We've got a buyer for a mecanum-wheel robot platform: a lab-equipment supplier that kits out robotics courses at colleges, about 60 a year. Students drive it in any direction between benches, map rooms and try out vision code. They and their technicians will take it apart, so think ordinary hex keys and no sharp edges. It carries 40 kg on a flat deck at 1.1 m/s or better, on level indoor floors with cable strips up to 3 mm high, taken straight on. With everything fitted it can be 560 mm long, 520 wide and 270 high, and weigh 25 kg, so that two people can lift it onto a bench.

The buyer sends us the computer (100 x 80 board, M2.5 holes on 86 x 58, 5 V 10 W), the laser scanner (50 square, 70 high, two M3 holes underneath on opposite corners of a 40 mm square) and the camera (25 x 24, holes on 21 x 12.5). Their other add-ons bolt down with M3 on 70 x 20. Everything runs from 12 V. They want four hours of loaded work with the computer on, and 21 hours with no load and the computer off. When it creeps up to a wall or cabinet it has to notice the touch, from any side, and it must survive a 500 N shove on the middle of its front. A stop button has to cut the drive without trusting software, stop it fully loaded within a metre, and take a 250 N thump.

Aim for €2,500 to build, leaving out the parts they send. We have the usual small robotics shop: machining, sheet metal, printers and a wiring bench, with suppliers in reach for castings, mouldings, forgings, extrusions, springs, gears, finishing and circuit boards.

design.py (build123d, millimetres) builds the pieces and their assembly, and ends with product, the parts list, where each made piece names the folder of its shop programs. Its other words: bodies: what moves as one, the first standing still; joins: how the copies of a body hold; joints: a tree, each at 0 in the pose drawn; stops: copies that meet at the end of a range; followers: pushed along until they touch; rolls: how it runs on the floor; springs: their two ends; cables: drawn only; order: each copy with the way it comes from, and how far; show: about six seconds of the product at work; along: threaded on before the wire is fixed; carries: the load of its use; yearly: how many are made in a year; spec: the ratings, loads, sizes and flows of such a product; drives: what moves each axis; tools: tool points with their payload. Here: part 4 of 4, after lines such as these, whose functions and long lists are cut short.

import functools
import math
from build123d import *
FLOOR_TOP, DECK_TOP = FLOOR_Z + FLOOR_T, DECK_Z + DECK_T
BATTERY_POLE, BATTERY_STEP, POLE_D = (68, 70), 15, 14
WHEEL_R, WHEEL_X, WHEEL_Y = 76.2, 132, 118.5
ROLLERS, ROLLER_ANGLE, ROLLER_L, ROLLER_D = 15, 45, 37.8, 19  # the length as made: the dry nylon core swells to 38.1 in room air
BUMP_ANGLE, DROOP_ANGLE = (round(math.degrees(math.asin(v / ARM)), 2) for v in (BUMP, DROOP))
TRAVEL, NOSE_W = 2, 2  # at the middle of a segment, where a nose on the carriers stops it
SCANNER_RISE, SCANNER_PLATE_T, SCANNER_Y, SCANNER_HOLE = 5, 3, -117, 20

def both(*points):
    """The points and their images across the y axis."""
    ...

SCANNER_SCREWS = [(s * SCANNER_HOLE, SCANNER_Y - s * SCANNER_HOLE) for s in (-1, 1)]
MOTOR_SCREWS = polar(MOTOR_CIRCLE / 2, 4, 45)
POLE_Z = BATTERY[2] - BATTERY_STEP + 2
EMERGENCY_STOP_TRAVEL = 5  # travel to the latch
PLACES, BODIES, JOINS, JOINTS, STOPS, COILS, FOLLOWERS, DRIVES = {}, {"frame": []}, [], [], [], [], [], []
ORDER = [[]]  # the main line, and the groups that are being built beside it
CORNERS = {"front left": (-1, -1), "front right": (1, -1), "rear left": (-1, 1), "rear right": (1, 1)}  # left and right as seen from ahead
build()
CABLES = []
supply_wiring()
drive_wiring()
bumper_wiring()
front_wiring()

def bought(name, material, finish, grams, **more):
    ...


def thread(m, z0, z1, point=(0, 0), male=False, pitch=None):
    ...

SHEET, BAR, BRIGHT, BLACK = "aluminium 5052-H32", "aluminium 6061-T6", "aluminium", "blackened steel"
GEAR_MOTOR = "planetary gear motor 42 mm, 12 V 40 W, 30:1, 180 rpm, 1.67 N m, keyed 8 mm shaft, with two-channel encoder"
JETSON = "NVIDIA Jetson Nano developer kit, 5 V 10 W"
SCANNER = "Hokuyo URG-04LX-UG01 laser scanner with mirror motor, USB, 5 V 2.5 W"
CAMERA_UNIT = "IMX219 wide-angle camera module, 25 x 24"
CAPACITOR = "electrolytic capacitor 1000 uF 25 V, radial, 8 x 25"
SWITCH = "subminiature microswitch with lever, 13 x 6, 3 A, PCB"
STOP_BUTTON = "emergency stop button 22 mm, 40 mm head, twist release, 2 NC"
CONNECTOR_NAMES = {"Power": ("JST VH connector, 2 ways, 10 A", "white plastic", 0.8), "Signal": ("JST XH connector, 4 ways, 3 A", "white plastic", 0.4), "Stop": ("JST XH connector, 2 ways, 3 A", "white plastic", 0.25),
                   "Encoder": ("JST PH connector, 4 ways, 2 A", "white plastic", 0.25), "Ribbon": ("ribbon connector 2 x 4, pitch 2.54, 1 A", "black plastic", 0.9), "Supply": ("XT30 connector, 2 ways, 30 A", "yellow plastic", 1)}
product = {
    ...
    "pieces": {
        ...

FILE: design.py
        "Bump stop": bought("polyurethane buffer washer 40 x 14 x 4, 90 Shore A", "polyurethane rubber", "black rubber", 5.3),
        "Gearhead": bought(GEAR_MOTOR, "steel and zinc", "#5c574a paint", 290, threads=[thread(4, 0, -8, p) for p in MOTOR_SCREWS]),
        "Motor": bought(GEAR_MOTOR, "zinc steel", "dark grey paint", 340),
        "Encoder": bought(GEAR_MOTOR, "pa6", "black plastic", 20),
        "Motor shaft": bought(GEAR_MOTOR, "steel C45", "steel", 12),
        "Battery": bought("sealed lead battery 12 V 26 Ah, 312 Wh, 175 x 166 x 125, M5 poles", "ABS", "black plastic", 9000, threads=[thread(5, POLE_Z, POLE_Z - 10, p) for p in both(BATTERY_POLE)]),
        "Battery strap": bought("battery lifting strap with hook-and-loop closure and two hand loops, 50 wide, 1 kN", "polyester webbing", "black fabric", 18, flexible=True),
        "Red pole boot": bought("insulating boot for a battery pole, 14 mm", "soft PVC rubber", "red rubber", 2),
        "Black pole boot": bought("insulating boot for a battery pole, 14 mm", "soft PVC rubber", "black rubber", 2),
        "Ring terminal": bought("insulated ring terminal M5, 4 to 6 mm2, 48 A", "copper", "tin", 2),
        "Computer board": bought(JETSON, "FR4", "#1c1d20 plastic", 60),
        "Computer heat sink": bought(JETSON, "aluminium", "#26272b paint", 58),
        "Computer module screw": bought(JETSON, "steel", "nickel", 0.2),
        "Computer USB socket": bought(JETSON, "steel", "nickel", 5),
        "Computer display socket": bought(JETSON, "steel", "nickel", 7),
        "Computer network socket": bought(JETSON, "steel", "nickel", 5),
        "Computer micro socket": bought(JETSON, "steel", "nickel", 0.3),
        "Black USB plug": bought("USB A plug of the scanner lead", "PVC", "black plastic", 5),
        "Orange USB plug": bought("USB A plug of the control lead", "PVC", "#f05a14 plastic", 5),
        "White USB plug": bought("angled USB A plug of the scanner lead's supply branch", "PVC", "white plastic", 5),
        "Control plug": bought("USB micro-B plug of the control lead", "PVC", "#f05a14 plastic", 3),
        "Control USB socket": bought("USB micro-B socket for circuit boards", "brass", "nickel", 0.3),
        **{f"{kind} {half}": bought(f"{name}, {half}", "pa66", finish, grams) for kind, (name, finish, grams) in CONNECTOR_NAMES.items() for half in ("socket", "plug")},
        "Motor plug": bought("six-way plug of the motor and encoder leads, 10 A", "pa66", "white plastic", 1.5),
        "Stacking socket": bought("pin socket 2 x 5, pitch 2.54, 11 high, 3 A a pin", "pa66", "black plastic", 1),
        "Rocker": bought("rocker switch for circuit boards, 21 x 15, 1-pole, 6 A", "pa66", "black plastic", 4),
        "Capacitor can": bought(CAPACITOR, "aluminium", BRIGHT, 1.8),
        "Capacitor sleeve": bought(CAPACITOR, "PET", "black plastic", 0.15),
        "Receiver": bought("wireless gamepad receiver 3.3 V 0.1 W, with lead and adhesive pad", "ABS", "black plastic", 12),
        "Scanner plug": bought("USB mini-B plug of the scanner lead", "PVC", "black plastic", 3),
        "Scanner base": bought(SCANNER, "PC", "black plastic", 125, threads=[thread(3, 0, 6, (x, y - SCANNER_Y)) for x, y in SCANNER_SCREWS]),
        "Scanner window": bought(SCANNER, "PC", "#1b0c0b plastic", 8),
        "Scanner cap": bought(SCANNER, "PC", "black plastic", 4),
        "Scanner mirror": bought(SCANNER, "PC", "chrome", 23),
        "Camera board": bought(CAMERA_UNIT, "FR4", "#1f8a58 plastic", 2),
        "Camera lens": bought(CAMERA_UNIT, "ABS", "#2c2d31 plastic", 6),
        "Flat cable": bought("flat flexible cable, 15 ways at 1 mm, 260 long", "PET", "white plastic", 2, flexible=True),  # copper strips in the film
        "Switch case": bought(SWITCH, "pbt", "black plastic", 0.45),
        "Switch terminals": bought(SWITCH, "brass", "silver-plated", 0.066),
        "Switch lever": bought(SWITCH, "stainless steel 301", "stainless steel", 0.1),
        "Stop button body": bought(STOP_BUTTON, "pa6", "black plastic", 14, threads=[thread(22, -13, -0.5, male=True, pitch=1.5)]),
        "Stop button head": bought(STOP_BUTTON, "pa6", "red plastic", 14),
        "Stop button nut": bought(STOP_BUTTON, "pa6", "grey plastic", 4, threads=[thread(22, -8, -2, pitch=1.5)]),
        "Stop button contacts": bought(STOP_BUTTON, "pa6", "grey plastic", 28),
        "Main switch": bought("rectangular rocker switch 21 x 15, cut-out 19.2 x 13, 1-pole, 10 A", "pa66", "black plastic", 4),
        "Main fuse": bought("panel fuse holder 6.3 x 32 with 30 A slow fuse, 32 V", "pa66", "black plastic", 14, threads=[thread(15, 0, -11, male=True, pitch=1)]),
        "Logic fuse": bought("panel fuse holder 6.3 x 32 with 5 A fuse, 32 V", "pa66", "black plastic", 14, threads=[thread(15, 0, -11, male=True, pitch=1)]),
        "Fuse holder nut": bought("panel nut M15 x 1", "pa66", "black plastic", 1, threads=[thread(15, 0, 4, pitch=1)]),
        "Charging jack": bought("DC panel socket 5.5 x 2.1 with insulating body, M8, 5 A", "pa66", "black plastic", 2, threads=[thread(8, 0, -8, male=True, pitch=1)]),
        "Jack nut": bought("panel nut M8 x 1", "brass", "nickel", 1, threads=[thread(8, 0, 2, pitch=1)]),
        "Grommet": bought("rubber grommet, hole 10, bore 6, panel 2", "rubber", "black rubber", 0.5),
        "Relay": bought("automotive changeover relay 12 V 1.6 W coil with diode, 40 A make, 30 A break, with bracket", "pa66", "black plastic", 35),
        "Brake resistor": bought("wirewound resistor 0.22 ohm in aluminium housing, 25 W, 250 W for 1 s", "aluminium", "#b8923a paint", 14),
        "Terminal block": bought("barrier terminal block, 4 ways with a three-way bridge, 40 A", "PC V0", "black plastic", 40),
    },
    "bodies": BODIES,
    "joins": JOINS,
    "joints": JOINTS,
    "stops": STOPS,
    "followers": FOLLOWERS,
    "springs": COILS,
    "drives": DRIVES,  # the wheels pull 88 N rated: 18 N to roll 63 kg, 2 N more sideways for the rollers' bearings, and the rest speeds it up at about 1.1 m/s2
    "rolls": {"along": [0, -1, 0], "wheels": [[corner, *[f"Roller tread-{n * ROLLERS + k + 1}" for k in range(ROLLERS)]] for n, corner in enumerate(CORNERS)]},
    "tools": [{"on": "Deck-1", "at": [0, 0, DECK_TOP], "payload_kg": 40}],
    "carries": [{"on": ["Deck-1"], "newtons": 392}],

    # Rails
    #   Battery, 12 V 26 Ah: 30 A main fuse, relay contact (40 A), terminal block, both driver boards (15 A each, 2.5 mm2 pairs).
    #   Logic, 12 V, behind the main fuse: 5 A fuse, charging jack and main switch, control board (0.75 mm2 pair), power board (red pair, pin to pin). Every 12 V VH socket has plus on pin 1.
    #   5 V 4 A from the power board, through the stacking socket, to pins 2 and 4 of the computer's header; 5 V 1.5 A for that board's own USB outlets.
    #   3.3 V 1 A on the control board; 3.3 V 0.1 A on each driver board, which the bus keeps up when the relay is open. No rail is tied to the frame.
    # Consumers
    #   Each motor, 7.5 A at its peak: a bridge with a 10 A fuse on its end's driver board, by a red and black pair. A sensor in its lead limits driving and braking alike.
    #   Each encoder: the same board, by a grey four-core lead with a PH plug. Each driver board: the control board's bus, by a grey four-core lead with XH plugs, so the two can't be swapped.
    #   Stop button: between the main switch and the relay's coil, by two red wires through the grommet. The relay cuts both driver boards from the
    #   battery and lays them on the 0.22 ohm resistor, which brakes each motor with 6.5 A at first and stops the laden robot in about 0.7 m.
    #   Relay coil: a latch on the control board, by a thin pair. The stop button clears it, and only a new start command sets it again.
    #   Twelve bumper switches, normally closed: control board inputs, by a red and black pair, a junction board and a ribbon.
    #   Scanner, 5 V 0.5 A: the computer's USB, by the black lead and its white branch. Camera: the flat cable.
    #   Control board to computer: the orange USB lead, with a suppressor array at its socket. Gamepad receiver: the control board, by its own lead.
    "cables": CABLES,
    "order": ORDER[0],
    "show": [
        {"move": {"roll": 150, "front left swing": BUMP_ANGLE, "front right swing": BUMP_ANGLE, "scan": 720}, "seconds": 0.8},
        {"move": {"roll": 150 + 2 * WHEEL_Y, "front left swing": 0, "front right swing": 0, "rear left swing": BUMP_ANGLE, "rear right swing": BUMP_ANGLE, "scan": 1440}, "seconds": 1},
        {"move": {"roll": 500, "rear left swing": 0, "rear right swing": 0, "scan": 1800}, "seconds": 0.6},
        {"move": {"front segment 2": TRAVEL, "scan": 2160}, "seconds": 0.3},
        {"move": {"roll": 0, "front segment 2": 0, "scan": 3240}, "seconds": 1.5},
        {"move": {**{corner: 360 * side * end for corner, (side, end) in CORNERS.items()}, "scan": 4320}, "seconds": 1.5},
        {"move": {"emergency stop": EMERGENCY_STOP_TRAVEL}, "seconds": 0.3},
    ],
    # The hours hold with no load and the computer off; laden and computing, it runs about five
    "spec": {"grams": 22800, "volts": 12, "run_hours": 21,
             "loads": [{"joint": "front left", "newton_metres": 2.2}, {"on": "Stop button head-1", "newtons": 250, "way": [0, 0, -1]}, {"on": "Bumper segment-2", "newtons": 500, "way": [0, 1, 0]}]},
}
